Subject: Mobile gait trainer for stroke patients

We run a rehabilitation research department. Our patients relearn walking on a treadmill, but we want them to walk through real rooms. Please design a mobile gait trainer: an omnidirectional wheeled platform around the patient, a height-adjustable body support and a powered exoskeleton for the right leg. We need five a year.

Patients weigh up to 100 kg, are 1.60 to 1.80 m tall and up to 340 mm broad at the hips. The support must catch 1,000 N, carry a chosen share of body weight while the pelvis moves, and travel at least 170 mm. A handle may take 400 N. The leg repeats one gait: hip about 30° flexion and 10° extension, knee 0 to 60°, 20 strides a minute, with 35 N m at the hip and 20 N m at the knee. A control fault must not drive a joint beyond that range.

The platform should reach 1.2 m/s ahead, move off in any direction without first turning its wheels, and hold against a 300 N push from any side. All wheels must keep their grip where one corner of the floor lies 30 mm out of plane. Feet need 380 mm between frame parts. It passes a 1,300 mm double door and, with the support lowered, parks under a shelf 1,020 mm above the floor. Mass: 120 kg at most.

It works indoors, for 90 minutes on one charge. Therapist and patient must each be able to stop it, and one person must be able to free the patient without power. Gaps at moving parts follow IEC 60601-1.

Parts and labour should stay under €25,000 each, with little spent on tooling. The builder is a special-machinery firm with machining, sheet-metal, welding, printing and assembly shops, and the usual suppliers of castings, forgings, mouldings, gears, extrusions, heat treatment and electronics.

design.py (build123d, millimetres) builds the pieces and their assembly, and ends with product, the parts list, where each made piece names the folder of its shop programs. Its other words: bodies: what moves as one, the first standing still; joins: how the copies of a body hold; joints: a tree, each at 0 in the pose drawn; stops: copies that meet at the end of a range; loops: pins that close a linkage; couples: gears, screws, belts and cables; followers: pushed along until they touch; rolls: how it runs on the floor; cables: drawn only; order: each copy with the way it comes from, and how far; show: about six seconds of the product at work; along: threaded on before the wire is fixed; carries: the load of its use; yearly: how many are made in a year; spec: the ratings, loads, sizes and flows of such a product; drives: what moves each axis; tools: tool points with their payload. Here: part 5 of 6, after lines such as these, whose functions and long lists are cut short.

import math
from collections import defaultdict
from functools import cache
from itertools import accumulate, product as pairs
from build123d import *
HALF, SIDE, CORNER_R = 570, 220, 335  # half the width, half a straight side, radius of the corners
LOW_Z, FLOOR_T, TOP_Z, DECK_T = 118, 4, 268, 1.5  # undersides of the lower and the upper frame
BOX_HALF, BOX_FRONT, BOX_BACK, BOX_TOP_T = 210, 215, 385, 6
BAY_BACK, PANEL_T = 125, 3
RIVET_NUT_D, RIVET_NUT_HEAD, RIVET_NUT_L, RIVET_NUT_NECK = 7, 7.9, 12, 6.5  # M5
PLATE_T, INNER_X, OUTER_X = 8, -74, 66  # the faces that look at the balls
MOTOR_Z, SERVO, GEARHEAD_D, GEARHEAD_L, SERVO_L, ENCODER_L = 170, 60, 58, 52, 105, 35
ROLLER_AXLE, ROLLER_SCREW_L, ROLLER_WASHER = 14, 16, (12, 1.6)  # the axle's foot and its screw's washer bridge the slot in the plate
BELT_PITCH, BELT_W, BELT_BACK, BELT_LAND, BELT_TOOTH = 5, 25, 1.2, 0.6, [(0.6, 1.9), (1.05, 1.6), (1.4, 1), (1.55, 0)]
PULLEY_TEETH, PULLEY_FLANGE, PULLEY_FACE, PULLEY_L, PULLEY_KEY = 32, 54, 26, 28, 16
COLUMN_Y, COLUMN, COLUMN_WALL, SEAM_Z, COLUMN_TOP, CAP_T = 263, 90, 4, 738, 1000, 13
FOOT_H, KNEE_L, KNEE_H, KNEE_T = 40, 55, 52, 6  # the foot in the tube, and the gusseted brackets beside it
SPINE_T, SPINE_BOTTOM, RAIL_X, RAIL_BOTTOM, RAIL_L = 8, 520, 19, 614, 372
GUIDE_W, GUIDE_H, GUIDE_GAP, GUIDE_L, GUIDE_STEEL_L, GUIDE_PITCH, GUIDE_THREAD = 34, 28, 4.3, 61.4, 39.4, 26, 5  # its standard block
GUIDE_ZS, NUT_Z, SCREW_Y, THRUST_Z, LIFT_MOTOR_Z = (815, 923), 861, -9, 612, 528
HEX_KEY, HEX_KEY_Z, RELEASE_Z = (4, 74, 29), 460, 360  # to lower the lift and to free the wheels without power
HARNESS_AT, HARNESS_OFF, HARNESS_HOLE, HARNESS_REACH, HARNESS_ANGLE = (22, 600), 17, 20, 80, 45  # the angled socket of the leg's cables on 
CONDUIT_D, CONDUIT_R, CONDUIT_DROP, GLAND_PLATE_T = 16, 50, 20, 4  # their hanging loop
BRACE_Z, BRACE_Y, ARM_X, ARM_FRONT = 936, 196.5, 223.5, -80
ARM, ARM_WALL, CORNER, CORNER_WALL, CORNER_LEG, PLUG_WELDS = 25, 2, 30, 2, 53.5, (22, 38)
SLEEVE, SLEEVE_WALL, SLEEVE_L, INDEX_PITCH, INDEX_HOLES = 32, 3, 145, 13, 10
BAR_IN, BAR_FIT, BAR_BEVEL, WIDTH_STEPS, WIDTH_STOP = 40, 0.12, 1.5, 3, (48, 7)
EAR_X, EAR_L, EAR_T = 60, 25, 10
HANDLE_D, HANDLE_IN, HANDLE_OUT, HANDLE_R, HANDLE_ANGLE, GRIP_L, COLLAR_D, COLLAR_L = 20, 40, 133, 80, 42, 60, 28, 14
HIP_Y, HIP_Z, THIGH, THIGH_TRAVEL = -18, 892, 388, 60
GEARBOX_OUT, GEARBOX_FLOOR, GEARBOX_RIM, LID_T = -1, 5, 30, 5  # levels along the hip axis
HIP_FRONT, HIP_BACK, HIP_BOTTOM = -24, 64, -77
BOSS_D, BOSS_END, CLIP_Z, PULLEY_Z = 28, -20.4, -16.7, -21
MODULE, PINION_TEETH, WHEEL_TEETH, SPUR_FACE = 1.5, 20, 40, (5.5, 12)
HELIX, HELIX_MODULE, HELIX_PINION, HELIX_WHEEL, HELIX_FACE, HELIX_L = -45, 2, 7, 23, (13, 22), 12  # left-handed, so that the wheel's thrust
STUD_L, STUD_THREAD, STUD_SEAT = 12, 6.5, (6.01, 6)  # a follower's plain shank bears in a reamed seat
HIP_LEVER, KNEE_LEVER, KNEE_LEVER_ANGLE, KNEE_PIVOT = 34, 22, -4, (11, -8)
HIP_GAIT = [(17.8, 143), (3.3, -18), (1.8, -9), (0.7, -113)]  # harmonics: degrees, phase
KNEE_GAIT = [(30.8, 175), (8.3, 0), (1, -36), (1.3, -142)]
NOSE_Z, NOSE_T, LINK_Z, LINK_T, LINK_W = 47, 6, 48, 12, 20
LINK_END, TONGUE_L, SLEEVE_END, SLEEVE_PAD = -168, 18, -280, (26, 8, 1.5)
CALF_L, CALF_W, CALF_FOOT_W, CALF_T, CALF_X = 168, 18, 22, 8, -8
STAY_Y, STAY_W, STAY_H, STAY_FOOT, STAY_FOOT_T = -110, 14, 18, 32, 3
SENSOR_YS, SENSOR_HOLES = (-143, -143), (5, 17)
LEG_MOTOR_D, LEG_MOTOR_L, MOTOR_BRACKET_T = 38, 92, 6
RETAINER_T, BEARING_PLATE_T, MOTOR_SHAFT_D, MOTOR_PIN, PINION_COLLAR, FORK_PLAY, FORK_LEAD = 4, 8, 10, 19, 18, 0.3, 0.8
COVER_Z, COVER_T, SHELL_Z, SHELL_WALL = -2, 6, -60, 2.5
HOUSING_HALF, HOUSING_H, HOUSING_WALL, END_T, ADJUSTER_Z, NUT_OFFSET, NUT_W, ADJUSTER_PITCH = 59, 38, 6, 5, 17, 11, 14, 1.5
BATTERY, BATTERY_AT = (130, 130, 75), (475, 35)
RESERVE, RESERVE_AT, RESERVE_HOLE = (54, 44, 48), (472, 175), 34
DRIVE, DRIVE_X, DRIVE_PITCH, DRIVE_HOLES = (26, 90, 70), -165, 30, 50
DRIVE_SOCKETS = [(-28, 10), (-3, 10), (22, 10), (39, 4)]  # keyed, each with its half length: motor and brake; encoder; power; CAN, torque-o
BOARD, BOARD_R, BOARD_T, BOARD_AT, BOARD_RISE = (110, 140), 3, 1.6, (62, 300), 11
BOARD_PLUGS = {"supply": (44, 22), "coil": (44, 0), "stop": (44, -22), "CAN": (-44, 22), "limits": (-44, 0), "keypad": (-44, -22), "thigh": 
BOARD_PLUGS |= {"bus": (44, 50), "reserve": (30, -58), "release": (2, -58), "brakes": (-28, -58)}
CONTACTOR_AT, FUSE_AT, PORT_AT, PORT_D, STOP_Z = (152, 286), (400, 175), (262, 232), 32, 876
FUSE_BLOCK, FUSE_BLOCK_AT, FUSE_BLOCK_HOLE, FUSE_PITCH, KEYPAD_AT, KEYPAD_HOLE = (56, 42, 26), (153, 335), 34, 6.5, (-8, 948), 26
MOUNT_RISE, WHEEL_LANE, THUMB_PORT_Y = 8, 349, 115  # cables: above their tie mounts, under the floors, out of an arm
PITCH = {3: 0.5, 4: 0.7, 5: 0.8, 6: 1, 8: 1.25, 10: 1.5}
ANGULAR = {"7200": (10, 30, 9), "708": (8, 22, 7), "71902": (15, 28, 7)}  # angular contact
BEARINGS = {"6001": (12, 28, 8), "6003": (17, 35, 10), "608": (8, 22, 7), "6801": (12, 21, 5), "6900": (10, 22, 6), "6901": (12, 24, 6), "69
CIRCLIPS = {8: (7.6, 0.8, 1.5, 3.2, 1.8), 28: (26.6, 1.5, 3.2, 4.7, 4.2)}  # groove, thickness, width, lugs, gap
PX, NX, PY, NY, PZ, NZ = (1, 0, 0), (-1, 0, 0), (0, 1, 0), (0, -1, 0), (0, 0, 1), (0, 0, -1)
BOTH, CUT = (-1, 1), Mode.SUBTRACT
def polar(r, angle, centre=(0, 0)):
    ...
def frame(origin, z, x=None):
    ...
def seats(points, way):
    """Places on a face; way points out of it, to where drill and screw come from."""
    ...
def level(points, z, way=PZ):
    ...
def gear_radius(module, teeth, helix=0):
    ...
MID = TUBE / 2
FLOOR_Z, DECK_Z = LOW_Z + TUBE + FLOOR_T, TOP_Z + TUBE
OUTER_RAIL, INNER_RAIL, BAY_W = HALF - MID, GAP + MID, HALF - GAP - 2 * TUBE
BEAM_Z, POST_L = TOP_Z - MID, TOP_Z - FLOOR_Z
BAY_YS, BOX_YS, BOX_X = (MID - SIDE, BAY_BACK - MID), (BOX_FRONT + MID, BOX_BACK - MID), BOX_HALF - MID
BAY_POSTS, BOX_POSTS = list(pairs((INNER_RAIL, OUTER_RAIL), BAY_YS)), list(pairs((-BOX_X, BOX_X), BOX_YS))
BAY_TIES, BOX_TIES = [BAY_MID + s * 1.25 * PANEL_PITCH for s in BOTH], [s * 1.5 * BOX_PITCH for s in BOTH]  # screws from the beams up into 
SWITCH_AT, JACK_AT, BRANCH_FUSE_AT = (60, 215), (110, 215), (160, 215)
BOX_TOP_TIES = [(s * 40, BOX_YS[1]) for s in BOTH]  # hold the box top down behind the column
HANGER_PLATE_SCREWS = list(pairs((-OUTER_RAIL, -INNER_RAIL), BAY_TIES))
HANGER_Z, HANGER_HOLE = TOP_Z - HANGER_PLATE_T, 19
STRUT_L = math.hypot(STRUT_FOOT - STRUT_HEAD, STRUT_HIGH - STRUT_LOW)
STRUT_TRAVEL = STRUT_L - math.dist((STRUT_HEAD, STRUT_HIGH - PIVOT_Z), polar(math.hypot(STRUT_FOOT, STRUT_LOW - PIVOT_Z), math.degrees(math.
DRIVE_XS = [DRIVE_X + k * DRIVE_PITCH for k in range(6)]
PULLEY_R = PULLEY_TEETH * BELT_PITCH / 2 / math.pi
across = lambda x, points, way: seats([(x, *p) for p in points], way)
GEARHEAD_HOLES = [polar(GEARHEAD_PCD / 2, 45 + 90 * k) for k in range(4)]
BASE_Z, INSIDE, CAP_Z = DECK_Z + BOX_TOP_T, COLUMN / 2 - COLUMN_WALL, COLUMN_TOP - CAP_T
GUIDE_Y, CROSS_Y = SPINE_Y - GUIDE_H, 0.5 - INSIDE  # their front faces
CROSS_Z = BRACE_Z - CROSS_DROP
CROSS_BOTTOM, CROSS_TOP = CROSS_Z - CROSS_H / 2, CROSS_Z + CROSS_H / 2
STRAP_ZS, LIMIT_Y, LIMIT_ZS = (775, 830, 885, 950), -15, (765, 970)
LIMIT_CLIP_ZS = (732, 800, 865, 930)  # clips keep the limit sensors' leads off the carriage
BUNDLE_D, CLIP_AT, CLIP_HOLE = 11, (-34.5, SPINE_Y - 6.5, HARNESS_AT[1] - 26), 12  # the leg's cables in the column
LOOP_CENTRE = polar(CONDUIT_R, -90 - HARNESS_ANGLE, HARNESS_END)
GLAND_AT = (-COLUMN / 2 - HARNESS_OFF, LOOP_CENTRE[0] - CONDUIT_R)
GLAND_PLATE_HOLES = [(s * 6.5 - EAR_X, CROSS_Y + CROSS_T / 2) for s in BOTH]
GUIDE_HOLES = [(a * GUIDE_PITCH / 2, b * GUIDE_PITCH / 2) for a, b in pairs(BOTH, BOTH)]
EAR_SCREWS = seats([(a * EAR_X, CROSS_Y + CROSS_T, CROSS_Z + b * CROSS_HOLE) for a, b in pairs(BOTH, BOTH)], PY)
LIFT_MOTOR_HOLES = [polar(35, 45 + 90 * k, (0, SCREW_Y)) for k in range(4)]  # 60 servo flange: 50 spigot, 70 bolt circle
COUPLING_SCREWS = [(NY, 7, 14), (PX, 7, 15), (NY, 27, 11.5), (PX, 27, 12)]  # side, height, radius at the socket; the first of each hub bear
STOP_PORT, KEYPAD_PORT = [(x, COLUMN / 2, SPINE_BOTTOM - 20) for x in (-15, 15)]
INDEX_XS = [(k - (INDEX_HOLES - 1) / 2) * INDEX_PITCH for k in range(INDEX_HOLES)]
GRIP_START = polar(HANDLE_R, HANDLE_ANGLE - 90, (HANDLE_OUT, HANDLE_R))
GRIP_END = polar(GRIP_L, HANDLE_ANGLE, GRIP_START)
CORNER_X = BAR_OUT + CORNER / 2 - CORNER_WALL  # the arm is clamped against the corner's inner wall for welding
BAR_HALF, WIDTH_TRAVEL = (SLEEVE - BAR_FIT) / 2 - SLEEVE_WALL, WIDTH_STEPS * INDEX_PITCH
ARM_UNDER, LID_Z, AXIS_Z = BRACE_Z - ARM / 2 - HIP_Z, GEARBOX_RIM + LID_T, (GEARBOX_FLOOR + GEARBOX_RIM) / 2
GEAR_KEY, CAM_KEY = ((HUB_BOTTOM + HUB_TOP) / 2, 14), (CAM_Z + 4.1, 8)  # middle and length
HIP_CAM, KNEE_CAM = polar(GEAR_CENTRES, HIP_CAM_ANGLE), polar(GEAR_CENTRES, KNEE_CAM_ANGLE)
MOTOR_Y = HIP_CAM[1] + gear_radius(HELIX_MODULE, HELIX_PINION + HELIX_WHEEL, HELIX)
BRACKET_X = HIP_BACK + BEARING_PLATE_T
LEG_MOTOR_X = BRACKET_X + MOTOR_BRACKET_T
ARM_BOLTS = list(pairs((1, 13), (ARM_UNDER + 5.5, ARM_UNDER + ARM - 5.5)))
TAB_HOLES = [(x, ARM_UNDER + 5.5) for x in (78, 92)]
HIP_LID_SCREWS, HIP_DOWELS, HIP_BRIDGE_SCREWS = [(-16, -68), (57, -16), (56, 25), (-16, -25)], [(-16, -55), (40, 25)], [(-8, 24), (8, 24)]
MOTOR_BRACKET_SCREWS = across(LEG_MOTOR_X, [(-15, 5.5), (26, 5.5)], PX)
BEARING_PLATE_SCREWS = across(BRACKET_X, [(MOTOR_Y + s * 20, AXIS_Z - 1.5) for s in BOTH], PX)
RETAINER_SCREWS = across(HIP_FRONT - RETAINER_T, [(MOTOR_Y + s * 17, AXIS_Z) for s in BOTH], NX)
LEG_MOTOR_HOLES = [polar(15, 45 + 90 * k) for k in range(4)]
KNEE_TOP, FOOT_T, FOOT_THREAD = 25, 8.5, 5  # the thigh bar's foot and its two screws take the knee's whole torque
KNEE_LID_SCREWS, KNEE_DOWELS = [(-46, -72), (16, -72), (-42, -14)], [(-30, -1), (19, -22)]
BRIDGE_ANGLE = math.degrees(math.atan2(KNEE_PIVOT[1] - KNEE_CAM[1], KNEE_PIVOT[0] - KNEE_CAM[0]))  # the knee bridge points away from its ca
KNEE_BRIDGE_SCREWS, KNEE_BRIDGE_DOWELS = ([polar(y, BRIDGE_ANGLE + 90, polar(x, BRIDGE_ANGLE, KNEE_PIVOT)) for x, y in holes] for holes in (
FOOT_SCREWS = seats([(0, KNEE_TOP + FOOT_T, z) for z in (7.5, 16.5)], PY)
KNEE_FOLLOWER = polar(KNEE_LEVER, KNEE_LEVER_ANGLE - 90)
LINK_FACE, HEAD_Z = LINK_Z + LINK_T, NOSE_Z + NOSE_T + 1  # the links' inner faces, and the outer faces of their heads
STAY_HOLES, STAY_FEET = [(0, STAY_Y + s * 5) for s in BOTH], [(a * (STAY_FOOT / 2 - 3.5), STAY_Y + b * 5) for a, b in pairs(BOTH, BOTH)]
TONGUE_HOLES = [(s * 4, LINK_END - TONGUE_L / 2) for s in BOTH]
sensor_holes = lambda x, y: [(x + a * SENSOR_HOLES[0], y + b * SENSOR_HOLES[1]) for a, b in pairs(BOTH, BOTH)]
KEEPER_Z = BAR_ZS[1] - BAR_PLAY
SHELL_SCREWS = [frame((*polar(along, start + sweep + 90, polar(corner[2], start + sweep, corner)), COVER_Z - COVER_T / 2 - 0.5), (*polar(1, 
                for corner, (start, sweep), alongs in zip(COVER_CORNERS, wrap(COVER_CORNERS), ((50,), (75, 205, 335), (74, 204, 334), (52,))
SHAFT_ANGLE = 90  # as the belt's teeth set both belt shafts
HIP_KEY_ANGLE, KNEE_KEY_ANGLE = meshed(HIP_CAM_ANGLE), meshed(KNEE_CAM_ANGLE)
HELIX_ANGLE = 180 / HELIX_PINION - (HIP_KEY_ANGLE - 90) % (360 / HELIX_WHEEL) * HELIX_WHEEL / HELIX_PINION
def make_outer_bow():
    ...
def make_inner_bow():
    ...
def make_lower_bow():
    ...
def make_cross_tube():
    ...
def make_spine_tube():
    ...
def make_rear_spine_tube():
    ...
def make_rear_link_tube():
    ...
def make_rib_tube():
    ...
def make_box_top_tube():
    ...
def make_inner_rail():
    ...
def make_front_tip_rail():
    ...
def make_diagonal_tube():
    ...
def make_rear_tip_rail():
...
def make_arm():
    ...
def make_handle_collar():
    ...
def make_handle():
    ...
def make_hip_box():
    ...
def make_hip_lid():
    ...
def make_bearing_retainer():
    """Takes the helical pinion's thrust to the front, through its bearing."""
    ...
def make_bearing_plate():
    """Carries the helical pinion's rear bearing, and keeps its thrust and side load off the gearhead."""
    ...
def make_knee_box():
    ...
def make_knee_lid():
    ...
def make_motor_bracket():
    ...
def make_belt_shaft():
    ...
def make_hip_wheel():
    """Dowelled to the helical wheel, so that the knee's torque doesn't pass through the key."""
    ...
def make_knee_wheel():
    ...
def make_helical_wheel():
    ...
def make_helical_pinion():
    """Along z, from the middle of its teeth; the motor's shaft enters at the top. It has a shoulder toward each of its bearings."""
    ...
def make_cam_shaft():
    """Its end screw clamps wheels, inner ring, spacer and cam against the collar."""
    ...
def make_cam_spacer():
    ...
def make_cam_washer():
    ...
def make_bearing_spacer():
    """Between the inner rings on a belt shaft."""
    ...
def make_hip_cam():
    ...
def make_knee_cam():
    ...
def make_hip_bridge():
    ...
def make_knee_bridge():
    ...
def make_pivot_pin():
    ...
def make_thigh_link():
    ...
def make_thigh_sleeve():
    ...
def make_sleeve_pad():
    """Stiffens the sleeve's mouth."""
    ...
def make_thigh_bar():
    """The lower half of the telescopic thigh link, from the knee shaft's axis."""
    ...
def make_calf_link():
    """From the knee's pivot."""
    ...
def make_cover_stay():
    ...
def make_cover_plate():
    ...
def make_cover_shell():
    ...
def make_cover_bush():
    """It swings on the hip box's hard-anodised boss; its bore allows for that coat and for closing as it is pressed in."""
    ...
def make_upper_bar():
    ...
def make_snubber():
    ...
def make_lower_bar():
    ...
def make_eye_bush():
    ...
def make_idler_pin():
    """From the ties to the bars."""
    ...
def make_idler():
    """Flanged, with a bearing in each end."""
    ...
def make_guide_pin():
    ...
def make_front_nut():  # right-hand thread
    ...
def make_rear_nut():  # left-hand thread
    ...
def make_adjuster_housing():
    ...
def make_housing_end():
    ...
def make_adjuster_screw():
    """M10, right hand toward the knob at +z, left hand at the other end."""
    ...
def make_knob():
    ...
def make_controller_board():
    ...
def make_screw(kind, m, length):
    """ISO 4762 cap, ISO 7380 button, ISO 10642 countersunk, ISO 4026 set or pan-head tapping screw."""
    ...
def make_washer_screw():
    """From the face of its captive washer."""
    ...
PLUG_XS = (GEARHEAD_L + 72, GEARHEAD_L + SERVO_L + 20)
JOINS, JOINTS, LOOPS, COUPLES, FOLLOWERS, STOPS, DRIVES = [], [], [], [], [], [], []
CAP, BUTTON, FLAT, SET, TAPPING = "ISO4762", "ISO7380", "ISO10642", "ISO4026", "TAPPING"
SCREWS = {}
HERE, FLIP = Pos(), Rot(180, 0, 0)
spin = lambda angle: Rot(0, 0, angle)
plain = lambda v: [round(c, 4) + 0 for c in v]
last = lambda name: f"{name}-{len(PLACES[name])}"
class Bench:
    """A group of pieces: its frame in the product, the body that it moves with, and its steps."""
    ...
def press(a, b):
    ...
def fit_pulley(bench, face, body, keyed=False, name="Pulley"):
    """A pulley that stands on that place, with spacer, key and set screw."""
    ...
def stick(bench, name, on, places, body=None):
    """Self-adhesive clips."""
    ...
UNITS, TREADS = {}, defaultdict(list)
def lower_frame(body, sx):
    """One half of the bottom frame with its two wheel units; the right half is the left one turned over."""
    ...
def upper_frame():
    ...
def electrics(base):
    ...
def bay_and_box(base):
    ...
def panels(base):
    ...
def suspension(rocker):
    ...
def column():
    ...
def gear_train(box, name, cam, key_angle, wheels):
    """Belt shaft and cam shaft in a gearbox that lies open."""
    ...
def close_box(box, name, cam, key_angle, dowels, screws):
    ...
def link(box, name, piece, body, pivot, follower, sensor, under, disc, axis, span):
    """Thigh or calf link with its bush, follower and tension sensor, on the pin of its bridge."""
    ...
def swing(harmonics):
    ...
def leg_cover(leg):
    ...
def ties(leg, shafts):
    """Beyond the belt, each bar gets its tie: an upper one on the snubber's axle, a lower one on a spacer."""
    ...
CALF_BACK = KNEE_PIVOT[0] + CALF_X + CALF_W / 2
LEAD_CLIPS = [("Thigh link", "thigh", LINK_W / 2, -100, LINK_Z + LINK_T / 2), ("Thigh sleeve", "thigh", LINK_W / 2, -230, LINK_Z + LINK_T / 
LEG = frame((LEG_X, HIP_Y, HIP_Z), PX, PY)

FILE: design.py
def leg():
    hip = Bench(LEG, "right arm")
    case = hip.put("Hip box")
    pinion, (wheel, helical) = gear_train(hip, "hip", HIP_CAM, HIP_KEY_ANGLE, ("Hip wheel", "Helical wheel"))
    worm = frame((HIP_CAM[0], MOTOR_Y, AXIS_Z), PX, NY) * spin(HELIX_ANGLE)
    lead = round(2 * math.pi * gear_radius(HELIX_MODULE, HELIX_PINION, HELIX) / math.tan(math.radians(HELIX)), 1)
    driver = hip.step([hip.copy("Helical pinion", worm, "leg motor")], PX, 95, lead=lead, at=hip.point(worm.position))[0]
    press(hip.bearing("708", frame((HIP_FRONT, MOTOR_Y, AXIS_Z), PX), NX, 10, "leg motor", seat=case)[0], driver)
    hip.put("Bearing retainer", HERE, NX, 10)
    hip.screws(FLAT, 4, 10, RETAINER_SCREWS)
    hip.screws(CAP, 5, 8, across(HIP_FRONT, [(MOTOR_Y, AXIS_Z)], NX), "leg motor")
    rear = hip.aside()
    press(rear.bearing("71902", frame((HIP_BACK, MOTOR_Y, AXIS_Z), PX), NX, 10, "leg motor", seat=rear.put("Bearing plate"))[0], driver)
    hip.fit("bearing plate", rear, PX, 10)
    hip.screws(FLAT, 4, 16, BEARING_PLATE_SCREWS)
    motor, face = hip.aside(), frame((LEG_MOTOR_X, MOTOR_Y, AXIS_Z), PX, NY)
    parts = motor.step([motor.copy("Leg motor", face), motor.copy("Leg motor shaft", face * spin(HELIX_ANGLE), "leg motor")], None, 0)
    motor.put("Motor bracket", HERE, NX, 30)
    motor.screws(FLAT, 3, 12, across(BRACKET_X, [(MOTOR_Y + y, AXIS_Z + z) for y, z in LEG_MOTOR_HOLES], NX))
    hip.fit("leg motor", motor, PX, 25)
    hip.screws(CAP, 4, 20, MOTOR_BRACKET_SCREWS)
    press(*hip.along("Dowel 4x18", [worm * frame((0, PINION_COLLAR / 2, LEG_MOTOR_X - MOTOR_PIN - HIP_CAM[0]), NY)], 20, "leg motor"), driver)  # a packing piece between collar and floor takes the force
    hip.joint("leg motor", hip.body, worm.position, PX)
    disc = close_box(hip, "hip", HIP_CAM, HIP_KEY_ANGLE, HIP_DOWELS, HIP_LID_SCREWS)
    hip.put("Hip bridge", HERE, PZ, 20)
    hip.screws(FLAT, 4, 30, level(HIP_BRIDGE_SCREWS, NOSE_Z + NOSE_T))
    link(hip, "hip", "Thigh link", "thigh", (0, 0), (0, -HIP_LEVER), (0, SENSOR_YS[0]), LINK_Z, disc, NZ, swing(HIP_GAIT))
    sleeve = hip.aside(body="thigh")
    tube = sleeve.put("Thigh sleeve")
    for s in BOTH:
        sleeve.put("Sleeve pad", frame((s * LINK_W / 2, SLEEVE_END, LINK_Z + LINK_T / 2), (s, 0, 0), PY), (s, 0, 0), 5, weld=tube)
    hip.fit("thigh sleeve", sleeve, NY, 25)
    hip.screws(BUTTON, 3, 8, level(TONGUE_HOLES, LINK_FACE), "thigh")
    hip.put("Cover stay", HERE, NZ, 10, "thigh")
    hip.screws(FLAT, 4, 20, level(STAY_HOLES, LINK_FACE), "thigh")

    knee = hip.aside(Pos(0, -THIGH), "knee box")
    knee.put("Knee box")
    knee_pinion, (knee_wheel,) = gear_train(knee, "knee", KNEE_CAM, KNEE_KEY_ANGLE, ("Knee wheel",))
    knee.put("Thigh bar", HERE, PY, 10)
    knee.screws(CAP, FOOT_THREAD, 16, FOOT_SCREWS)
    disc = close_box(knee, "knee", KNEE_CAM, KNEE_KEY_ANGLE, KNEE_DOWELS, KNEE_LID_SCREWS)
    knee.put("Dowel 3x12", [Pos(*p, GEARBOX_RIM) for p in KNEE_BRIDGE_DOWELS], PZ, 15, press=last("Knee lid"))
    knee.put("Knee bridge", Pos(*KNEE_PIVOT) * spin(BRIDGE_ANGLE), PZ, 20)
    knee.screws(FLAT, 4, 30, level(KNEE_BRIDGE_SCREWS, NOSE_Z + NOSE_T))
    link(knee, "knee", "Calf link", "calf", KNEE_PIVOT, KNEE_FOLLOWER, (CALF_X, SENSOR_YS[1]), LINK_FACE - CALF_T, disc, PZ, swing(KNEE_GAIT))
    hip.fit("knee", knee, NY, 100)
    hip.joint("thigh length", "thigh", (0, SLEEVE_END, LINK_Z + LINK_T / 2), NY, "slide", "knee box")

    hip.fit("leg cover", leg_cover(hip), NZ, 90)
    for s, feet in zip(BOTH, (STAY_FEET[:2], STAY_FEET[2:])):
        hip.screws(BUTTON, 3, 8, level(feet, COVER_Z + STAY_FOOT_T), "thigh", then=(s * 110, 0, 0))
    hip.put("Shim 28", Pos(0, -THIGH, KEEPER_Z - 2), NZ, 40, "knee box")
    pulleys = []
    for name, y, body in (("hip", 0, hip.body), ("knee", -THIGH, knee.body)):
        hip.put("Circlip 28", Pos(0, y, CLIP_Z - CIRCLIPS[BOSS_D][1]), NZ, 35, body)
        pulleys.append(fit_pulley(hip, Pos(0, y, PULLEY_Z) * spin(SHAFT_ANGLE) * FLIP, f"{name} pulley"))
    belt = hip.step([hip.copy("Leg belt", HERE, "thigh")], None, 0, in_place="threaded")[0]
    ties(hip, (pinion, knee_pinion))
    hip.put("Cover shell", HERE, NZ, 60, "thigh")
    hip.screws(BUTTON, 3, 8, SHELL_SCREWS, "thigh")
    for on, body, x, y, z in LEAD_CLIPS:
        stick(hip, "Lead clip", last(on), [frame((x, y, z), PX, PY)], body)
    COUPLES.append({"follows": "leg motor", "drive": "hip cam", "ratio": HELIX_WHEEL / HELIX_PINION, "between": [driver, helical]})
    COUPLES.append({"follows": "hip pulley", "drive": "hip cam", "ratio": -WHEEL_TEETH / PINION_TEETH, "between": [pinion, wheel]})
    COUPLES.append({"follows": "knee pulley", "drive": "hip pulley", "between": pulleys[::-1], "belt": belt})
    COUPLES.append({"follows": "knee cam", "drive": "knee pulley", "ratio": -PINION_TEETH / WHEEL_TEETH, "between": [knee_wheel, knee_pinion]})
    DRIVES.append({"joint": "hip cam", "by": parts, "rated": 25, "peak": 37, "speed": 135})  # the brace bears the user, so the leg has no brake: after a stop it yields
    return hip

# Body support


def brace(base):
    sleeve = Bench(body="carriage")
    tube = sleeve.put("Brace sleeve", Pos(-SLEEVE_L / 2, BRACE_Y, BRACE_Z))
    ears = sleeve.put("Sleeve ear", [frame((s * EAR_X, COLUMN_Y + CROSS_Y, CROSS_Z), NY, PX) for s in BOTH], PY, 10, weld=tube)
    for ear, turn in zip(ears, (Rot(0, 180, 0), HERE)):
        sleeve.put("Slot band", Pos(0, COLUMN_Y, CROSS_Z) * turn, PY, 10, weld=ear)
    base.fit("brace sleeve", sleeve, NY, 20)
    base.screws(CAP, 8, 20, [Pos(0, COLUMN_Y) * p for p in EAR_SCREWS], "carriage")
    gland = Bench(Pos(0, COLUMN_Y), "carriage")
    gland.put("Gland plate")
    gland.along("Conduit gland", level([GLAND_AT], CROSS_BOTTOM - GLAND_PLATE_T, NZ), 15)
    gland.put("Gland nut", Pos(*GLAND_AT, CROSS_BOTTOM), PZ, 10)
    base.fit("gland plate", gland, NZ, 20)
    base.screws(CAP, 3, 10, [Pos(0, COLUMN_Y) * p for p in level(GLAND_PLATE_HOLES, CROSS_BOTTOM - GLAND_PLATE_T, NZ)], "carriage")
    for s, name in zip(BOTH, ("right", "left")):
        side, x = Bench(body=f"{name} arm"), s * ARM_X
        front, back = (frame((s * CORNER_X, BRACE_Y, BRACE_Z), up, way) for up, way in (((0, 0, -s), NY), ((0, 0, s), (-s, 0, 0))))
        halves = [side.put("Brace corner", front)]
        halves.append(side.put("Brace corner", back, PZ, 35, weld=halves[0]))
        arm = side.put("Arm", Pos(x, ARM_FRONT, BRACE_Z) * spin(90), NY, 70, weld=halves)
        bar = side.put("Width bar", Pos(0, BRACE_Y, BRACE_Z) * spin(0 if s > 0 else 180), (-s, 0, 0), 45, weld=halves[1])
        collar = side.put("Handle collar", frame((x, ARM_FRONT, BRACE_Z), NY, PX), NY, 10, weld=arm)
        seat, (reach, rise) = frame((x, ARM_FRONT, BRACE_Z), PZ, NY), GRIP_END
        handle = side.put("Handle", seat, NY, HANDLE_IN + COLLAR_L + 5)
        press(*side.along("Thumb stop" if s > 0 else "Handle plug", [seat * Pos(reach, 0, rise) * Rot(0, 90 - HANDLE_ANGLE, 0)], 18), handle)  # the user's stop, on the sound side
        side.put("Dowel 4x28", frame((x - COLLAR_D / 2, ARM_FRONT - COLLAR_L + 6, BRACE_Z), PX), PX, 30, press=collar)
        if s > 0:
            side.put("Grommet 3", frame((x, THUMB_PORT_Y, BRACE_Z - ARM / 2 + ARM_WALL), NZ), NZ, 8, snap=arm)
        stick(side, "Tie mount", halves[1], [frame((x - s * 42, BRACE_Y + CORNER / 2, BRACE_Z), PY, PX)])
        base.fit(side.body, side, (s, 0, 0), 45)
        stop = base.screws(BUTTON, 4, 6, level([(s * WIDTH_STOP[0], BRACE_Y + s * WIDTH_STOP[1])], BRACE_Z - SLEEVE / 2, NZ), "carriage")[0]
        pin = base.put("Index pin", Pos(s * INDEX_XS[-1], BRACE_Y, BRACE_Z + SLEEVE / 2), PZ, 45, f"{name} pin")
        base.joint(f"{name} pin", "carriage", (s * INDEX_XS[-1], BRACE_Y, BRACE_Z), PZ, "slide", range=[0, 45], loose=True)
        base.joint(f"{name} width", "carriage", (s * BAR_IN, BRACE_Y, BRACE_Z), (s, 0, 0), "slide", side.body, range=[-WIDTH_TRAVEL, 0], after={f"{name} pin": 45}, holds_by=[pin, bar])  # the pin moves with the bar, to the next hole of the sleeve
        STOPS.extend({"joint": f"{name} width", "at": at, "between": [bar, stop]} for at in (-WIDTH_TRAVEL, 0))
    base.fit("leg", leg(), NZ, 35)
    base.screws(FLAT, 4, 45, [LEG * p for p in level(ARM_BOLTS, LID_Z + 6)], "right arm")
    base.screws(BUTTON, 4, 10, [LEG * p for p in level(TAB_HOLES, LID_Z)], "right arm")


def platform():
    base = lower_frame("frame", 1)
    electrics(base)
    bay_and_box(base)
    base.fit("upper frame", upper_frame(), PZ, 30)
    for points, out in ((pairs([INNER_RAIL], BAY_TIES), NX), (pairs([OUTER_RAIL], BAY_TIES), PX), (pairs(BOX_TIES, BOX_YS[:1]), NY), (pairs(BOX_TIES, BOX_YS[1:]), PY)):
        base.screws(BUTTON, 5, 35, level(points, BEAM_Z - MID, NZ), then=Vector(out) * 40)
    panels(base)
    rocker = lower_frame("rocker", -1)
    suspension(rocker)
    base.fit("rocker", rocker, NZ, 160)
    base.screws(BUTTON, 5, 20, level(HANGER_PLATE_SCREWS, HANGER_Z, NZ))
    base.fit("column", column(), PZ, 30)
    base.screws(BUTTON, 5, 10, level(BOX_POSTS[::2], BASE_Z))
    base.screws(BUTTON, 5, 20, level(BOX_POSTS[1::2], BASE_Z))
    base.screws(FLAT, 5, 20, level(BOX_TOP_TIES, BASE_Z))
    brace(base)
    return base


ORDER = platform().steps


# ---- Cables


def cable(d, *corners):
    """Straight runs between corners, joined by bends. A name among the corners is the body that those after it move with."""
    body, points = "frame", []
    for corner in corners:
        if isinstance(corner, str):
            body = corner
        else:
            points.append((body, Vector(corner)))
    ways = [(b[1] - a[1]) for a, b in zip(points, points[1:])]
    through = [[points[0][0], plain(points[0][1]), plain(ways[0].normalized())]]
    for k, ((body, p), a, b) in enumerate(zip(points[1:], ways, ways[1:])):
        ease = min(4 * d * math.tan(math.radians(a.get_angle(b) / 2)) + 2, a.length * (0.9 if k == 0 else 0.48), b.length * (0.9 if k == len(ways) - 2 else 0.48))
        through += [[body, plain(p - a.normalized() * ease), plain(a.normalized())], [body, plain(p + b.normalized() * ease), plain(b.normalized())]]
    return {"d": d, "finish": "black rubber", "through": through + [[points[-1][0], plain(points[-1][1]), plain(ways[-1].normalized())]]}


SOCKET_Z, PLUG_Z = FLOOR_Z + DRIVE[2], FLOOR_Z + BOARD_RISE + 8
socket = lambda drive, k, z=SOCKET_Z: (DRIVE_XS[drive], BOARD_AT[1] + DRIVE_SOCKETS[k][0], z)
plug = lambda name, z=PLUG_Z: (BOARD_AT[0] + BOARD_PLUGS[name][0], BOARD_AT[1] + BOARD_PLUGS[name][1], z)
terminal = lambda at, side, z: (at[0], at[1] + 9 * side, FLOOR_Z + z)
on_block = lambda x, y, rise: (FUSE_BLOCK_AT[0] + x, FUSE_BLOCK_AT[1] + y, FLOOR_Z + FUSE_BLOCK[2] + rise)
fuse_way = lambda k, rise=0: on_block((3.5 - k) * FUSE_PITCH, -13, rise)
on_panel = lambda at, aside, deep: (at[0] + aside, BOX_BACK + PANEL_T - deep, at[1])
in_column = lambda *points: [(x, COLUMN_Y + y, z) for x, y, z in points]
in_leg = lambda *points: [tuple((LEG * Pos(p)).position) for p in points]


def wheel_cable(name, drive, k):
    """k: 0 for motor and brake, 1 for the encoder."""
    unit, sx, front = UNITS[name], 1 if "left" in name else -1, "front" in name
    y, z = PORT_AT[0] + (6 if front else -6), PORT_AT[1] - 10 + 8 * k
    high = 236 + 6 * k + (12 if front else 0)
    box = [socket(drive, k), socket(drive, k, high), (sx * 150 if sx > 0 else -192, y, z)] if sx > 0 else [socket(drive, k), socket(drive, k, high), (DRIVE_XS[drive] - 22, y, high), (-196, y, z)]
    plug_x = INNER_X + PLUG_XS[k] - k
    lead = [(plug_x - 10, -42, MOTOR_Z + 3), (10, -42, MOTOR_Z + 3)] if k == 0 else [(plug_x, -52, MOTOR_Z + 3), (plug_x, -72, MOTOR_Z + 3)]
    lead += [(-20, -110 - 7 * k, 126), (-76, -112 - 7 * k, 115)] if name == "front right" else [(-30, -84 - 8 * k, 140), (-140 - 6 * k, -84 - 8 * k, 146)]
    lead = [unit.point(p) for p in lead[::-1]]
    if not front:
        return cable(6 - 2 * k, *box, (sx * 250, y, z), unit.body, *lead)
    lane, under = sx * (WHEEL_LANE - 4 + 8 * k), LOW_Z - MOUNT_RISE
    down = [(sx * (254 + 8 * k), y, z), unit.body, (sx * (254 + 8 * k), 298, 190), (sx * (254 + 8 * k), 298, under), (lane, SIDE + 14 + 6 * k, under), (lane, -SIDE - 16 + 6 * k * -sx, under)]
    return cable(6 - 2 * k, *box, *down, *([(275 + 6 * k, -272 - 6 * k, under)] if sx > 0 else []), *lead)


def up_column(d, start, k, x, y):
    """From a socket or plug through the window and up to the lift motor, at level k below the window."""
    at = (x * 0.36, y * 0.4)
    return [start, (*start[:2], 250 + 4 * k), *in_column((*at, 262 + 3 * k), (*at, BASE_Z + FOOT_H), (x, y, LIFT_MOTOR_Z - 158))]


def limit_lead(k):
    """Through the clips on the side strap. k: 0 for the lower sensor, 1 for the upper one, whose lead passes in front of the lower."""
    x, y = INSIDE - COLUMN_WALL - 2.5, LIMIT_Y + 1.4 - 2.8 * k
    past = [(x, y - out, LIMIT_ZS[0] + rise) for out, rise in ((0, -27), (7, -12), (7, 12), (0, 27))] if k else []
    way = in_column((x, y, LIMIT_CLIP_ZS[0] - 15), *past, (x, y, LIMIT_ZS[k] - 25), (33, LIMIT_Y, LIMIT_ZS[k] - 9))
    return cable(2.5, *up_column(2.5, plug("limits"), k, 35.5, LIMIT_Y - 10 * k), *way)


BUNDLE = [(0, -3), (-2.9, 0.6), (-0.9, 3.6), (1.9, 3.2), (3, -0.2)]  # leg motor, its encoder, thigh and calf sensor, thumb stop


def to_socket(d, start, k):
    """A fixed lead, up the column and through the clip to the harness's socket. k: its place in the bundle."""
    u, n = BUNDLE[k]
    x, y = CLIP_AT[0] + u, CLIP_AT[1] + n
    return cable(d, *up_column(d, start, k, x, y), *in_column((x, y, HARNESS_AT[1] - 6), (-COLUMN / 2, HARNESS_AT[0] + n, HARNESS_AT[1] + u + 3)))


def hanging_loop(u=0, n=0):
    """From the plug round to the gland on the carriage, free of the column; it pays out the lift's stroke. u, n: across the bundle."""
    rows = [("frame", 90 - HARNESS_ANGLE, 0), ("frame", 0, 0), *[("frame", angle, -CONDUIT_DROP) for angle in (0, -90, -180)], ("carriage", -180, CROSS_BOTTOM - GLAND_PLATE_T - 20 - LOOP_CENTRE[1])]
    centre = lambda rise: (COLUMN_Y + LOOP_CENTRE[0], LOOP_CENTRE[1] + rise)
    return [[body, plain((GLAND_AT[0] + u, *polar(CONDUIT_R - n, angle, centre(rise)))), plain((0, *polar(1, angle - 90)))] for body, angle, rise in rows]


def from_plug(d, k, *corners):
    """A moving lead: through the conduit, out of the gland and on by those corners."""
    u, n = BUNDLE[k]
    lead = cable(d, "carriage", *in_column(*[(GLAND_AT[0] + u, GLAND_AT[1] + n, z) for z in (CROSS_BOTTOM, BRACE_Z + u)]), *corners)
    return lead | {"through": hanging_loop(u, n) + lead["through"]}


def to_brace(d, k, *corners):
    """In a bow that takes up the width setting, to the tie on the right corner."""
    u, n = BUNDLE[k]
    return from_plug(d, k, *in_column((-105, GLAND_AT[1] + n, BRACE_Z + u)), "right arm", *[(along, BRACE_Y + CORNER / 2 + MOUNT_RISE + n, BRACE_Z + u) for along in (-160, -205)], *corners)


CABLES = [wheel_cable(name, drive, k) for drive, name in enumerate(("rear right", "front right", "front left", "rear left")) for k in (0, 1)]
CABLES += [cable(7 - 3 * k, socket(4, k), socket(4, k, 245), *in_column((-4 + 8 * k, -2, 270), (-4 + 8 * k, -2, LIFT_MOTOR_Z - 150))) for k in (0, 1)]
CABLES += [to_socket(d, start, k) for k, (d, start) in enumerate([(5, socket(5, 0)), (4, socket(5, 1)), (2.5, plug("thigh")), (2.5, plug("calf")), (3, plug("thumb"))])]
CABLES.append({"d": CONDUIT_D, "finish": "black plastic", "through": hanging_loop()})  # corrugated conduit round the five highly flexible leads; it bends at ten diameters of the thickest
CABLES += [to_brace(5 - k, k, *in_leg(*[(LEG_MOTOR_X + LEG_MOTOR_L + behind, MOTOR_Y - 4 + 8 * k, AXIS_Z) for behind in (72, 0)])) for k in (0, 1)]
for k, name in enumerate(("thigh", "calf")):
    beside, z = LINK_W / 2 + 2.5, LINK_Z + LINK_T / 2 - 1.4 + 2.8 * k
    way = [*in_leg((236, 26, 42 + 3 * k), (190, 26, 42 + 3 * k), (100, 22, 42 + 3 * k), (44, 18, z), (28, -10, z + 4)), "thigh", *in_leg((beside, -75, z), (beside, -112, z))]
    if name == "thigh":
        way += in_leg((beside + 3, -130, 44), (8.5, -138, 44))
    else:  # a bow behind the thigh pays out its adjustment, and one behind the knee its bending
        way += [*in_leg((beside, -244, z), (80, -262, z), (80, -310, z), (30, -325, z)), "knee box", *in_leg((36, -THIGH + 35, z), (58, -THIGH - 10, z)), "calf"]
        way += in_leg((CALF_BACK + 2.5, -THIGH - 65, z), (CALF_BACK + 2.5, -THIGH - 102, z), (CALF_BACK + 8, -THIGH - 130, 49), (11.5, -THIGH - 140, 48))
    CABLES.append(to_brace(2.5, 2 + k, *way))
THUMB_WAY = [(-95, COLUMN_Y + GLAND_AT[1], BRACE_Z), (-95, BRACE_Y + 13, BRACE_Z - 21), (SLEEVE_L / 2 + 14, BRACE_Y + 13, BRACE_Z - 21), "left arm"]
THUMB_WAY += [(x, BRACE_Y + CORNER / 2 + MOUNT_RISE, BRACE_Z) for x in (130, ARM_X - 20)] + [(ARM_X, BRACE_Y + 14, BRACE_Z - 32), (ARM_X, THUMB_PORT_Y, BRACE_Z - 32), (ARM_X, THUMB_PORT_Y, BRACE_Z + 5)]
THUMB_WAY += [(ARM_X, ARM_FRONT - along, BRACE_Z + rise) for along, rise in ((HANDLE_OUT / 2, 5), (HANDLE_OUT + 29, 2), polar(GRIP_L - 15, HANDLE_ANGLE, GRIP_START))]
CABLES.append(from_plug(3, 4, *THUMB_WAY))
CABLES += [limit_lead(k) for k in (0, 1)]
for name, (x, _, z) in (("stop", STOP_PORT), ("keypad", KEYPAD_PORT)):
    outside = COLUMN / 2 + MOUNT_RISE
    ends = [(x, outside, STOP_Z - 75), (x, outside + 14, STOP_Z - 50), (x, outside + 14, STOP_Z - 25)] if name == "stop" else [(x, outside, STOP_Z + 26), (x - 10, outside, STOP_Z + 38), (x - 10, outside, KEYPAD_AT[1] - 24)]
    CABLES.append(cable(4, *up_column(4, plug(name), 2, x, 27), *in_column((x, 27, z), (x, outside + 14, z), (x, outside + 14, z + 60), (x, outside, z + 120), *ends)))
outlet = lambda s, y=0: (BATTERY_AT[0] - 40 + 5 * s, BATTERY_AT[1] + BATTERY[1] / 2 + 10 + y, FLOOR_Z + 56)
CABLES += [
    cable(7, outlet(-1), outlet(-1, 32), terminal(FUSE_AT, -1, 70), terminal(FUSE_AT, -1, 32)),
    cable(7, terminal(FUSE_AT, 1, 32), terminal(FUSE_AT, 1, 96), (300, PORT_AT[0] - 4, 238), (195, PORT_AT[0] - 4, 238), terminal(CONTACTOR_AT, -1, 96), terminal(CONTACTOR_AT, -1, 58)),
    cable(7, terminal(CONTACTOR_AT, 1, 58), terminal(CONTACTOR_AT, 1, 82), on_block(-23, 15, 56), on_block(-23, 15, 8)),
    cable(7, outlet(1), outlet(1, 95), (300, PORT_AT[0] + 4, 238), (186, PORT_AT[0] + 4, 238), on_block(23, 15, 70), on_block(23, 15, 8)),
    *[cable(6, fuse_way(k), fuse_way(k, 97 - 6 * k), socket(k, 2, fuse_way(k, 97 - 6 * k)[2]), socket(k, 2)) for k in range(6)],
    cable(3, fuse_way(7), fuse_way(7, 26), plug("bus", fuse_way(7, 26)[2]), plug("bus")),
    *[cable(3, *[(DRIVE_XS[drive] + aside, BOARD_AT[1] + DRIVE_SOCKETS[3][0], SOCKET_Z + rise) for drive, aside, rise in ((k + 1, -3, 0), (k + 1, -3, 16), (k, 3, 16), (k, 3, 0))]) for k in range(5)],
    cable(3, terminal(CONTACTOR_AT, -1, 58), terminal(CONTACTOR_AT, -1, 73), (126, 290, BRANCH_FUSE_AT[1]), on_panel(BRANCH_FUSE_AT, -34, 52), on_panel(BRANCH_FUSE_AT, 2, 52), on_panel(BRANCH_FUSE_AT, 2, 28)),
    cable(3, on_panel(BRANCH_FUSE_AT, -2, 28), on_panel(BRANCH_FUSE_AT, -14, 50), on_panel(SWITCH_AT, 2, 50), on_panel(SWITCH_AT, 2, 17)),
    cable(3, on_panel(SWITCH_AT, -2, 17), on_panel(SWITCH_AT, -2, 56), plug("supply", 195), plug("supply")),
    cable(3, on_panel(JACK_AT, 0, 13), on_panel(JACK_AT, 0, 44), on_panel(BRANCH_FUSE_AT, -12, 44), on_panel(BRANCH_FUSE_AT, -2, 28)),
    cable(4, plug("coil"), plug("coil", 182), (CONTACTOR_AT[0] - 32, CONTACTOR_AT[1], 182), (CONTACTOR_AT[0] - 18, CONTACTOR_AT[1], 182)),
    cable(3, plug("CAN"), plug("CAN", 228), (DRIVE_XS[5] + 3, BOARD_AT[1] + DRIVE_SOCKETS[3][0], 228), (DRIVE_XS[5] + 3, BOARD_AT[1] + DRIVE_SOCKETS[3][0], SOCKET_Z)),
    cable(3, *[(RESERVE_AT[0] - 15, RESERVE_AT[1], z) for z in (FLOOR_Z + RESERVE[2] + 6, 214)], (300, PORT_AT[0], 214), (185, PORT_AT[0], 214), plug("reserve", 214), plug("reserve")),
    cable(3, plug("release"), plug("release", 258), *in_column((0, 8, 258), (0, 8, RELEASE_Z), (0, COLUMN / 2 - 22, RELEASE_Z))),
    *[cable(2.5, plug("brakes"), plug("brakes", 226), (DRIVE_XS[k], plug("brakes")[1], 226), *[(DRIVE_XS[k], socket(k, 0)[1] - 7, z) for z in (226, SOCKET_Z)]) for k in range(4)],
]


# ---- What the pieces are made of, and what is bought

STEEL, TUBE_STEEL, C45, TEMPERED, CASE_STEEL = "mild steel S235", "structural steel S355", "steel C45", "alloy steel 42CrMo4", "case-hardening steel 16MnCr5"
ALU, HARD_ALU, EXTRUDED = "aluminium 6061-T6", "aluminium 7075-T6", "aluminium 6063-T6"
MADE = [
    (TUBE_STEEL, "#343434 paint", "Outer bow, Inner bow, Lower bow, Cross tube, Spine tube, Rear spine tube, Rear link tube, Deck brace, Rib tube, Box top tube, Inner rail, Front tip rail, Diagonal tube, Rear tip rail, Gusset tube, Stub tube, Box front tube, Box rear tube, Box end tube, Tip block, Tube cap, Inner cap"),
    (STEEL, "#787878 paint", "Deck"),
    (STEEL, "#d0d0d0 paint", "Left floor, Right floor, Box floor, Seat ring, Slot band"),
    (TUBE_STEEL, "#d0d0d0 paint", "Brace sleeve, Sleeve ear, Width bar, Arm, Handle collar, Handle"),
    (EXTRUDED, "#77798c paint", "Post, Bay side beam, Bay cross beam, Box long beam, Box cross beam"),
    (ALU, "aluminium", "Wheel carrier, Side panel, Front panel, Rear panel, End panel, Box top, Foot plate, Gland plate, Inner plate, Outer plate, Crown core, Hanger plate, Column tube, Column foot, Column bracket, Casing front, Casing back, Casing left, Casing right, Column cap, Side strap, Front strap"),
    (ALU, "aluminium", "Thrust block, Thrust cap, Motor shelf, Nut block, Knee box, Knee lid, Knee bridge, Motor bracket, Idler, Snubber axle, Tie spacer"),
    (TUBE_STEEL, "zinc steel", "Upper bar, Lower bar, Upper tie, Lower tie"),
    (HARD_ALU, "aluminium", "Lift spine, Carriage plate, Calf link"),
    (ALU, "#4a4a4a paint", "Pedestal, Hanger, Clevis"),
    (TUBE_STEEL, "#4a4a4a paint", "Brace corner"),
    (ALU, "#6a6a6a paint", "Hip box, Hip lid, Hip bridge, Bearing retainer, Bearing plate"),
    (ALU, "#e6b4e6 paint", "Jack block"),
    (HARD_ALU, "#9a96d0 paint", "Thigh link, Thigh bar"),
    (ALU, "#b8b6d8 paint", "Thigh sleeve, Sleeve pad"),
    (ALU, "#9fd0d0 paint", "Cover plate"),
    (ALU, "#5c9c9c paint", "Cover stay"),
    (ALU, "#e0d0a0 paint", "Adjuster housing, Housing end"),
    (C45, "brass", "Ball shaft"),
    (C45, "steel", "Cross axle, Crown spacer, Bearing spacer, Shaft spacer, Cam spacer, Cam washer, Roller axle, Pivot shaft, Lock spacer, Pivot pin, Idler pin, Guide pin, Adjuster screw"),
    (TEMPERED, "steel", "Cam shaft"),
    (CASE_STEEL, "steel", "Belt shaft, Hip wheel, Knee wheel, Helical pinion, Helical wheel"),
    (TEMPERED, "zinc steel", "Cross plate"),
    (CASE_STEEL, "#a0d0a0 paint", "Hip cam, Knee cam"),
    ("phosphor bronze", "bronze", "Cover bush, Eye bush"),
    ("brass C360", "brass", "Front nut, Rear nut"),
    ("brass C360", "copper", "Knob"),
    ("acetal (POM)", "white plastic", "Belt roller, Snubber"),
    ("PA12", "white plastic", "Belt hood, Belt pan"),
    ("PA12", "#9fd0d0 paint", "Cover shell"),
    ("TPU", "#c81414 plastic", "Crown tread"),
    ("FR4", "green", "Controller board"),
]
PIECES = {name: {"folder": name.lower().replace(" ", "_"), "material": material, "finish": finish} for material, finish, names in MADE for name in names.split(", ")}


def threads(places, m, depth, male=False, pitch=None):
    return [{"male": male, "d": m, "pitch": pitch or PITCH[m], "from": plain(p.position), "to": plain((p * Pos(0, 0, -depth)).position)} for p in places]


def bought(name, what, material=None, finish=None, grams=None, **more):
    PIECES[name] = {"bought": what, **{k: v for k, v in (("material", material), ("finish", finish), ("grams", grams)) if v}, **more}


for name, (kind, m, length) in SCREWS.items():
    bought(name, f"{kind} {'' if kind == TAPPING else 'M'}{m}x{length}", finish="zinc steel")
for size, ring in pairs(BEARINGS, ("Inner", "Outer")):
    if size in ANGULAR:
        bought(f"{ring} ring {size}", "sealed angular contact ball bearing {}, {} x {} x {}".format(size, *ANGULAR[size]), "bearing steel", "steel")
    else:
        bought(f"{ring} ring {size}", f"BEARING {size}")
for d, length in ((3, 12), (3, 18), (4, 12), (4, 18), (4, 28)):
    bought(f"Dowel {d}x{length}", f"hardened dowel pin {d} m6 x {length}, steel, ISO 8734", "hardened steel, 60 HRC", "ground steel")
bought("Key 4x4x20", "parallel key DIN 6885 A 4 x 4 x 20", C45, "steel")
for name, (_, length) in (("Gear key", GEAR_KEY), ("Cam key", CAM_KEY)):
    bought(name, f"square-ended parallel key DIN6885 B 5 x 5 x {length}, steel C45", C45, "steel")
for d in CIRCLIPS:
    bought(f"Circlip {d}", f"external circlip DIN 471 {d} x {CIRCLIPS[d][1]}", "spring steel", "blackened steel", flexible=True)
bought("Cap screw M6x16 with washer", "socket cap screw M6 x 16, 8.8, with captive plain washer 12 x 1.6, ISO 10644", "steel", "zinc steel", 7, threads=threads(level([(0, 0)], 0), 6, ROLLER_SCREW_L - ROLLER_WASHER[1], True))
bought("Insert M4", "INSERT M4x8")
bought("Rivet nut", "blind rivet nut M5, reduced head, sheet 0.5-3, steel", "zinc steel", "zinc steel", 1.6, threads=threads(level([(0, 0)], -RIVET_NUT_NECK), 5, RIVET_NUT_L - RIVET_NUT_NECK))
bought("Handle plug", "tube end plug or cap, plug for tube dia. 20 x 1-2", "polyethylene", "#606060 plastic", 1.5)
bought("Nut M8", "ISO4032 M8")
bought("Nylon nut M5", "ISO7040 M5")
bought("Nylon nut M6", "ISO7040 M6")
bought("Cable clip", f"nylon loop clamp for a cable bundle of {BUNDLE_D}, 10 wide, M4", "PA6", "black plastic", 0.8)
bought("Tie mount", "self-adhesive cable tie mount 19 x 18, with tie 4.8", "PA6", "black plastic", 1.2)
bought("Lead clip", "self-adhesive cable clip 12 x 8, for two leads of 2.5", "PA6", "black plastic", 0.2)
bought("Lock nut M10", "ISO4035 M10x1")
bought("Main switch", "SWITCH rocker")
bought("Charge socket", "JACK 5.5x2.1")
bought("Slot nut", "T-slot nut with sprung ball for profile 20, slot 6, M5, steel", "steel", "zinc steel", 2.5, threads=threads(level([(0, 0)], 1.3), 5, 4.4))
bought("Corner bracket", "cast corner bracket 20 x 20 for slot 6", "aluminium", "#77798c paint", 6)
bought("Bush 16", "flanged composite bush 16 x 18 x 12", "bronze", "bronze", 6)
bought("Bush 14", "flanged composite bush 14 x 16 x 12", "bronze", "bronze", 5)
bought("Shim 28", "support washer DIN 988 28 x 40 x 2", "steel", "steel", 10)
bought("Board spacer", "spacer sleeve 3.2 x 6 x 10, nylon", "PA6", "white plastic", 0.3)
bought("Grommet 32", "rubber grommet for a 40 hole, 32 bore", "rubber", "black rubber", 4)
bought("Grommet 6", "rubber grommet for a 12 hole, 6 bore", "rubber", "black rubber", 1)
bought("Grommet 3", "rubber grommet for a 7 hole, 3 bore", "rubber", "black rubber", 0.3)
for name, flanges, grams in (("Pulley", "two flanges", 130), ("Plain pulley", "no flanges", 125)):
    bought(name, f"timing pulley HTD {PULLEY_TEETH}-5M-{BELT_W}, {flanges}, bore 12 with keyway", "aluminium", "aluminium", grams, threads=threads([frame((PULLEY_R - BELT_LAND, 0, PULLEY_KEY), PX)], 5, 17))
bought("Wheel belt", f"timing belt HTD 565-5M-{BELT_W}", "rubber", "black rubber", 55, flexible=True)
bought("Leg belt", f"timing belt HTD 1100-5M-{BELT_W}", "rubber", "black rubber", 105, flexible=True)
WHEEL_SERVO = "AC servo gear motor 48 V 200 W, 60 frame, with brake, encoder and planetary gearhead 20:1"
bought("Wheel gearhead", WHEEL_SERVO, "steel", "#e0e0e0 paint", 750, threads=threads(across(0, GEARHEAD_HOLES, NX), 5, 10))
bought("Wheel motor", WHEEL_SERVO, "steel", "#1c1c1c paint", 1150)
bought("Wheel encoder", WHEEL_SERVO, "ABS", "#a01010 plastic", 110)
bought("Encoder plug", WHEEL_SERVO, "PA6", "black plastic", 20)
bought("Wheel output", WHEEL_SERVO, "steel", "steel", 70)
LIFT_SERVO = "AC servo motor 48 V 400 W, 60 frame, with brake and multi-turn absolute encoder"
bought("Lift motor", LIFT_SERVO, "steel", "#1c1c1c paint", 1650, threads=threads(level([(x, y - SCREW_Y) for x, y in LIFT_MOTOR_HOLES], 0), 5, 10))
bought("Lift motor shaft", LIFT_SERVO, "steel", "steel", 70)
LEG_SERVO = "brushless gear motor 48 V 100 W, 38 diameter, with magnetic multi-turn encoder and all-steel planetary gearhead 81:1, 10 N m, 15 peak, cross-drilled shaft 10"  # the encoder keeps the phase of the cams while the power is off
bought("Leg motor", LEG_SERVO, "steel", "#2c2c2c paint", 640, threads=threads(level(LEG_MOTOR_HOLES, 0, NZ), 3, 7))
bought("Leg motor shaft", LEG_SERVO, "steel", "steel", 20)
STRUT = f"preloaded spring damper strut, {STRUT_L + STRUT_TRAVEL:.1f} to {STRUT_L - STRUT_TRAVEL:.1f} between its eyes, 150 N/mm"
bought("Strut body", STRUT, "steel", "#9a9a9a paint", 130)
bought("Strut rod", STRUT, "steel", "steel", 35)
bought("Shoulder screw", "shoulder screw ISO 7379 6 x 16, M5", "steel", "blackened steel", 7, threads=threads(level([(0, 0)], -16), 5, 9.5, True))
bought("Index pin", "detent pin 6 x 32, stainless", "stainless steel", "steel", 10)
bought("Guide rail", f"profile rail 15, standard, {RAIL_L} long", "steel", "steel", 540)
bought("Guide block", "profile rail block 15, standard, 11.4 kN, 17 kN static", "steel", "steel", 180, threads=threads(seats([(x, GUIDE_Y, z) for x, z in GUIDE_HOLES], NY), 4, GUIDE_THREAD))
bought("Ball screw", "ball screw 12 x 4, 432 long, collar 15 at its fixed end, hexagon socket 4 in its top, with flanged nut", "steel", "steel", 340, threads=threads(level([(0, 0)], -20), 10, 16, True, 1))
bought("Ball nut", "ball screw 12 x 4, 432 long, collar 15 at its fixed end, hexagon socket 4 in its top, with flanged nut", "steel", "steel", 130)
bought("Coupling", "jaw coupling 30 x 34, bores 14 and 8", "aluminium", "aluminium", 45, threads=[row for way, z, _ in COUPLING_SCREWS for row in threads([frame(Vector(way) * 15 + Vector(0, 0, z), way)], 4, 8 if z < 17 else 11)])
FOLLOWER = "miniature needle cam follower 12 x 7, full complement, M6 stud with plain shank 6 h6, 3.1 kN"
bought("Follower stud", FOLLOWER, "steel", "steel", 6, threads=threads(level([(0, 0)], STUD_L), 6, STUD_THREAD, True))
bought("Follower roller", FOLLOWER, "steel", "steel", 4)
bought("Tension sensor", "double-ended beam load cell 500 N, 2 mV/V, loaded at its middle", "aluminium", "#70b0b0 paint", 15, threads=threads(level(sensor_holes(0, 0), 0), 3, 8))
bought("Limit sensor", "inductive limit sensor 5 V, block type, 2.5 mm range", "PA6", "black plastic", 6)
bought("Stop box", "emergency stop station, 2 NC, 60 V 2 A", "ABS", "#e8c020 plastic", 70)
bought("Stop button", "emergency stop station, 2 NC, 60 V 2 A", "ABS", "red plastic", 20)
bought("Thumb stop", "latching stop button in a ribbed plug for tube dia. 20 x 2, 2 NC, 60 V 2 A", "polyethylene", "red plastic", 8)
bought("Keypad", "CANopen keypad 5 V with joystick and 4 keys, with bus terminator", "ABS", "#303030 plastic", 60)
bought("Battery", "lithium battery pack 48 V 10 Ah 60 A, with protection board and thermistor", "ABS", "#2a2a2a plastic", 2600)
bought("Reserve battery", "NiMH battery pack 24 V 0.8 Ah, with 2 A resettable fuse", "ABS", "#2a2a2a plastic", 280)
bought("Release button", "latching push button M12 x 1, recessed, 36 V 2 A", "stainless steel", "steel", 12, threads=threads(level([(0, 0)], 0), 12, 12, True, 1))
bought("Hex key", "hexagon key 4, 74 x 29, ISO 2936", "steel", "blackened steel", 10)
bought("Key clip", "self-adhesive spring clip for a tool of 4", "PA6", "black plastic", 0.8)
HARNESS = "circular connector M27, 28 poles, 7 A: angled flange socket, and plug with conduit gland"
bought("Harness socket", HARNESS, "zinc", "zinc steel", 70)
bought("Harness plug", HARNESS, "zinc", "zinc steel", 90)
bought("Conduit gland", "gland M16 x 1.5 for corrugated conduit 16, with strain relief", "PA6", "black plastic", 6, threads=threads(level([(0, 0)], 0), 16, 10, True, 1.5))
bought("Gland nut", "lock nut M16 x 1.5 for a gland", "PA6", "black plastic", 1, threads=threads(level([(0, 0)], 5), 16, 5, pitch=1.5))
bought("Servo drive", "servo drive 48 V 10 A, 30 A peak, CANopen, with logic supply input 3 W, high-side brake output 24 V and safe torque-off input", "aluminium", "#303030 paint", 220)
bought("Contactor", "DC contactor 48 V coil, 100 A, with mirror contact", "PA6", "black plastic", 190)
bought("Fuse holder", "fuse holder with 60 A 58 V fuse", "PA6", "black plastic", 45)
bought("Fuse block", "blade fuse block 58 V 100 A, 8 ways with minus bar: 4 x 10 A, 15 A, 5 A, one spare, 2 A", "PA6", "black plastic", 90)
bought("Panel fuse", "panel fuse holder M12 x 1 with ceramic fuse 5 x 20, 3.15 A", "PA6", "black plastic", 6, threads=threads(level([(0, 0)], 0), 12, 10, True, 1))
PIECES["Adjuster screw"]["threads"] = threads(level([(0, 0)], HOUSING_HALF - 0.1) + level([(0, 0)], -2.5), 10, HOUSING_HALF - 2.6, True)
for name in ("Front nut", "Rear nut"):
    PIECES[name]["threads"] = threads([frame((NUT_OFFSET + NUT_W / 2, 0, ADJUSTER_Z), PX)], 10, NUT_W)


if __name__ == "__main__":
    outer_bow_piece = make_outer_bow()
    inner_bow_piece = make_inner_bow()
    lower_bow_piece = make_lower_bow()
    cross_tube_piece = make_cross_tube()
    spine_tube_piece = make_spine_tube()
    rear_spine_tube_piece = make_rear_spine_tube()
    rear_link_tube_piece = make_rear_link_tube()
    rib_tube_piece = make_rib_tube()

    box_top_tube_piece = make_box_top_tube()
    inner_rail_piece = make_inner_rail()
    front_tip_rail_piece = make_front_tip_rail()
    diagonal_tube_piece = make_diagonal_tube()
    rear_tip_rail_piece = make_rear_tip_rail()
    gusset_tube_piece = make_gusset_tube()
    stub_tube_piece = make_stub_tube()
    box_front_tube_piece = make_box_front_tube()
    box_rear_tube_piece = make_box_rear_tube()
    box_end_tube_piece = make_box_end_tube()
    tip_block_piece = make_tip_block()
    tube_cap_piece = make_tube_cap()
    deck_piece = make_deck()
    left_floor_piece = make_left_floor()
    right_floor_piece = make_right_floor()
    box_floor_piece = make_box_floor()
    seat_ring_piece = make_seat_ring()
    brace_sleeve_piece = make_brace_sleeve()
    sleeve_ear_piece = make_sleeve_ear()
    width_bar_piece = make_width_bar()
    arm_piece = make_arm()
    handle_collar_piece = make_handle_collar()
    handle_piece = make_handle()
    post_piece = make_post()
    bay_side_beam_piece = make_bay_side_beam()
    bay_cross_beam_piece = make_bay_cross_beam()
    box_long_beam_piece = make_box_long_beam()
    box_cross_beam_piece = make_box_cross_beam()
    wheel_carrier_piece = make_wheel_carrier()
    side_panel_piece = make_side_panel()
    front_panel_piece = make_front_panel()
    rear_panel_piece = make_rear_panel()
    end_panel_piece = make_end_panel()
    box_top_piece = make_box_top()
    inner_plate_piece = make_inner_plate()
    outer_plate_piece = make_outer_plate()
    crown_core_piece = make_crown_core()
    hanger_plate_piece = make_hanger_plate()
    column_tube_piece = make_column_tube()
    column_foot_piece = make_column_foot()
    column_bracket_piece = make_column_bracket()
    casing_front_piece = make_casing_front()
    casing_back_piece = make_casing_back()
    casing_left_piece = make_casing_left()
    casing_right_piece = make_casing_right()
    column_cap_piece = make_column_cap()
    side_strap_piece = make_side_strap()
    front_strap_piece = make_front_strap()
    thrust_block_piece = make_thrust_block()
    motor_shelf_piece = make_motor_shelf()
    nut_block_piece = make_nut_block()
    knee_box_piece = make_knee_box()
    knee_lid_piece = make_knee_lid()
    knee_bridge_piece = make_knee_bridge()
    motor_bracket_piece = make_motor_bracket()
    bearing_spacer_piece = make_bearing_spacer()
    upper_bar_piece = make_upper_bar()
    lower_bar_piece = make_lower_bar()
    idler_piece = make_idler()
    lift_spine_piece = make_lift_spine()
    carriage_plate_piece = make_carriage_plate()
    calf_link_piece = make_calf_link()
    pedestal_piece = make_pedestal()
    hanger_piece = make_hanger()
    clevis_piece = make_clevis()
    brace_corner_piece = make_brace_corner()
    hip_box_piece = make_hip_box()
    hip_lid_piece = make_hip_lid()
    hip_bridge_piece = make_hip_bridge()
    bearing_retainer_piece = make_bearing_retainer()
    jack_block_piece = make_jack_block()
    thigh_link_piece = make_thigh_link()
    thigh_bar_piece = make_thigh_bar()
    thigh_sleeve_piece = make_thigh_sleeve()
    cover_plate_piece = make_cover_plate()
    cover_stay_piece = make_cover_stay()
    adjuster_housing_piece = make_adjuster_housing()
    housing_end_piece = make_housing_end()
    ball_shaft_piece = make_ball_shaft()
    cross_axle_piece = make_cross_axle()
    shaft_spacer_piece = make_shaft_spacer()
    roller_axle_piece = make_roller_axle()
    pivot_shaft_piece = make_pivot_shaft()
    lock_spacer_piece = make_lock_spacer()
    pivot_pin_piece = make_pivot_pin()
    idler_pin_piece = make_idler_pin()
    guide_pin_piece = make_guide_pin()
    adjuster_screw_piece = make_adjuster_screw()
    belt_shaft_piece = make_belt_shaft()
    hip_wheel_piece = make_hip_wheel()
    knee_wheel_piece = make_knee_wheel()
    helical_pinion_piece = make_helical_pinion()
    cam_shaft_piece = make_cam_shaft()
    cross_plate_piece = make_cross_plate()
    hip_cam_piece = make_hip_cam()
    knee_cam_piece = make_knee_cam()
    helical_wheel_piece = make_helical_wheel()
    cover_bush_piece = make_cover_bush()
    eye_bush_piece = make_eye_bush()
    front_nut_piece = make_front_nut()
    rear_nut_piece = make_rear_nut()
    knob_piece = make_knob()
    belt_roller_piece = make_belt_roller()
    snubber_piece = make_snubber()
    belt_hood_piece = make_belt_hood()
    belt_pan_piece = make_belt_pan()
    cover_shell_piece = make_cover_shell()
    crown_tread_piece = make_crown_tread()
    controller_board_piece = make_controller_board()
    crown_spacer_piece = make_crown_spacer()
    thrust_cap_piece = make_thrust_cap()
    bearing_plate_piece = make_bearing_plate()
    cam_spacer_piece = make_cam_spacer()
    cam_washer_piece = make_cam_washer()
    sleeve_pad_piece = make_sleeve_pad()
    washer_screw_piece = make_washer_screw()
    cap_screw_m3x16_piece = make_screw(CAP, 3, 16)
    cap_screw_m4x20_piece = make_screw(CAP, 4, 20)
    button_screw_m8x12_piece = make_screw(BUTTON, 8, 12)
    countersunk_screw_m4x16_piece = make_screw(FLAT, 4, 16)
    cap_screw_m4x16_piece = make_screw(CAP, 4, 16)
    button_screw_m6x14_piece = make_screw(BUTTON, 6, 14)
    countersunk_screw_m5x16_piece = make_screw(FLAT, 5, 16)
    set_screw_m5x5_piece = make_screw(SET, 5, 5)
    button_screw_m4x10_piece = make_screw(BUTTON, 4, 10)
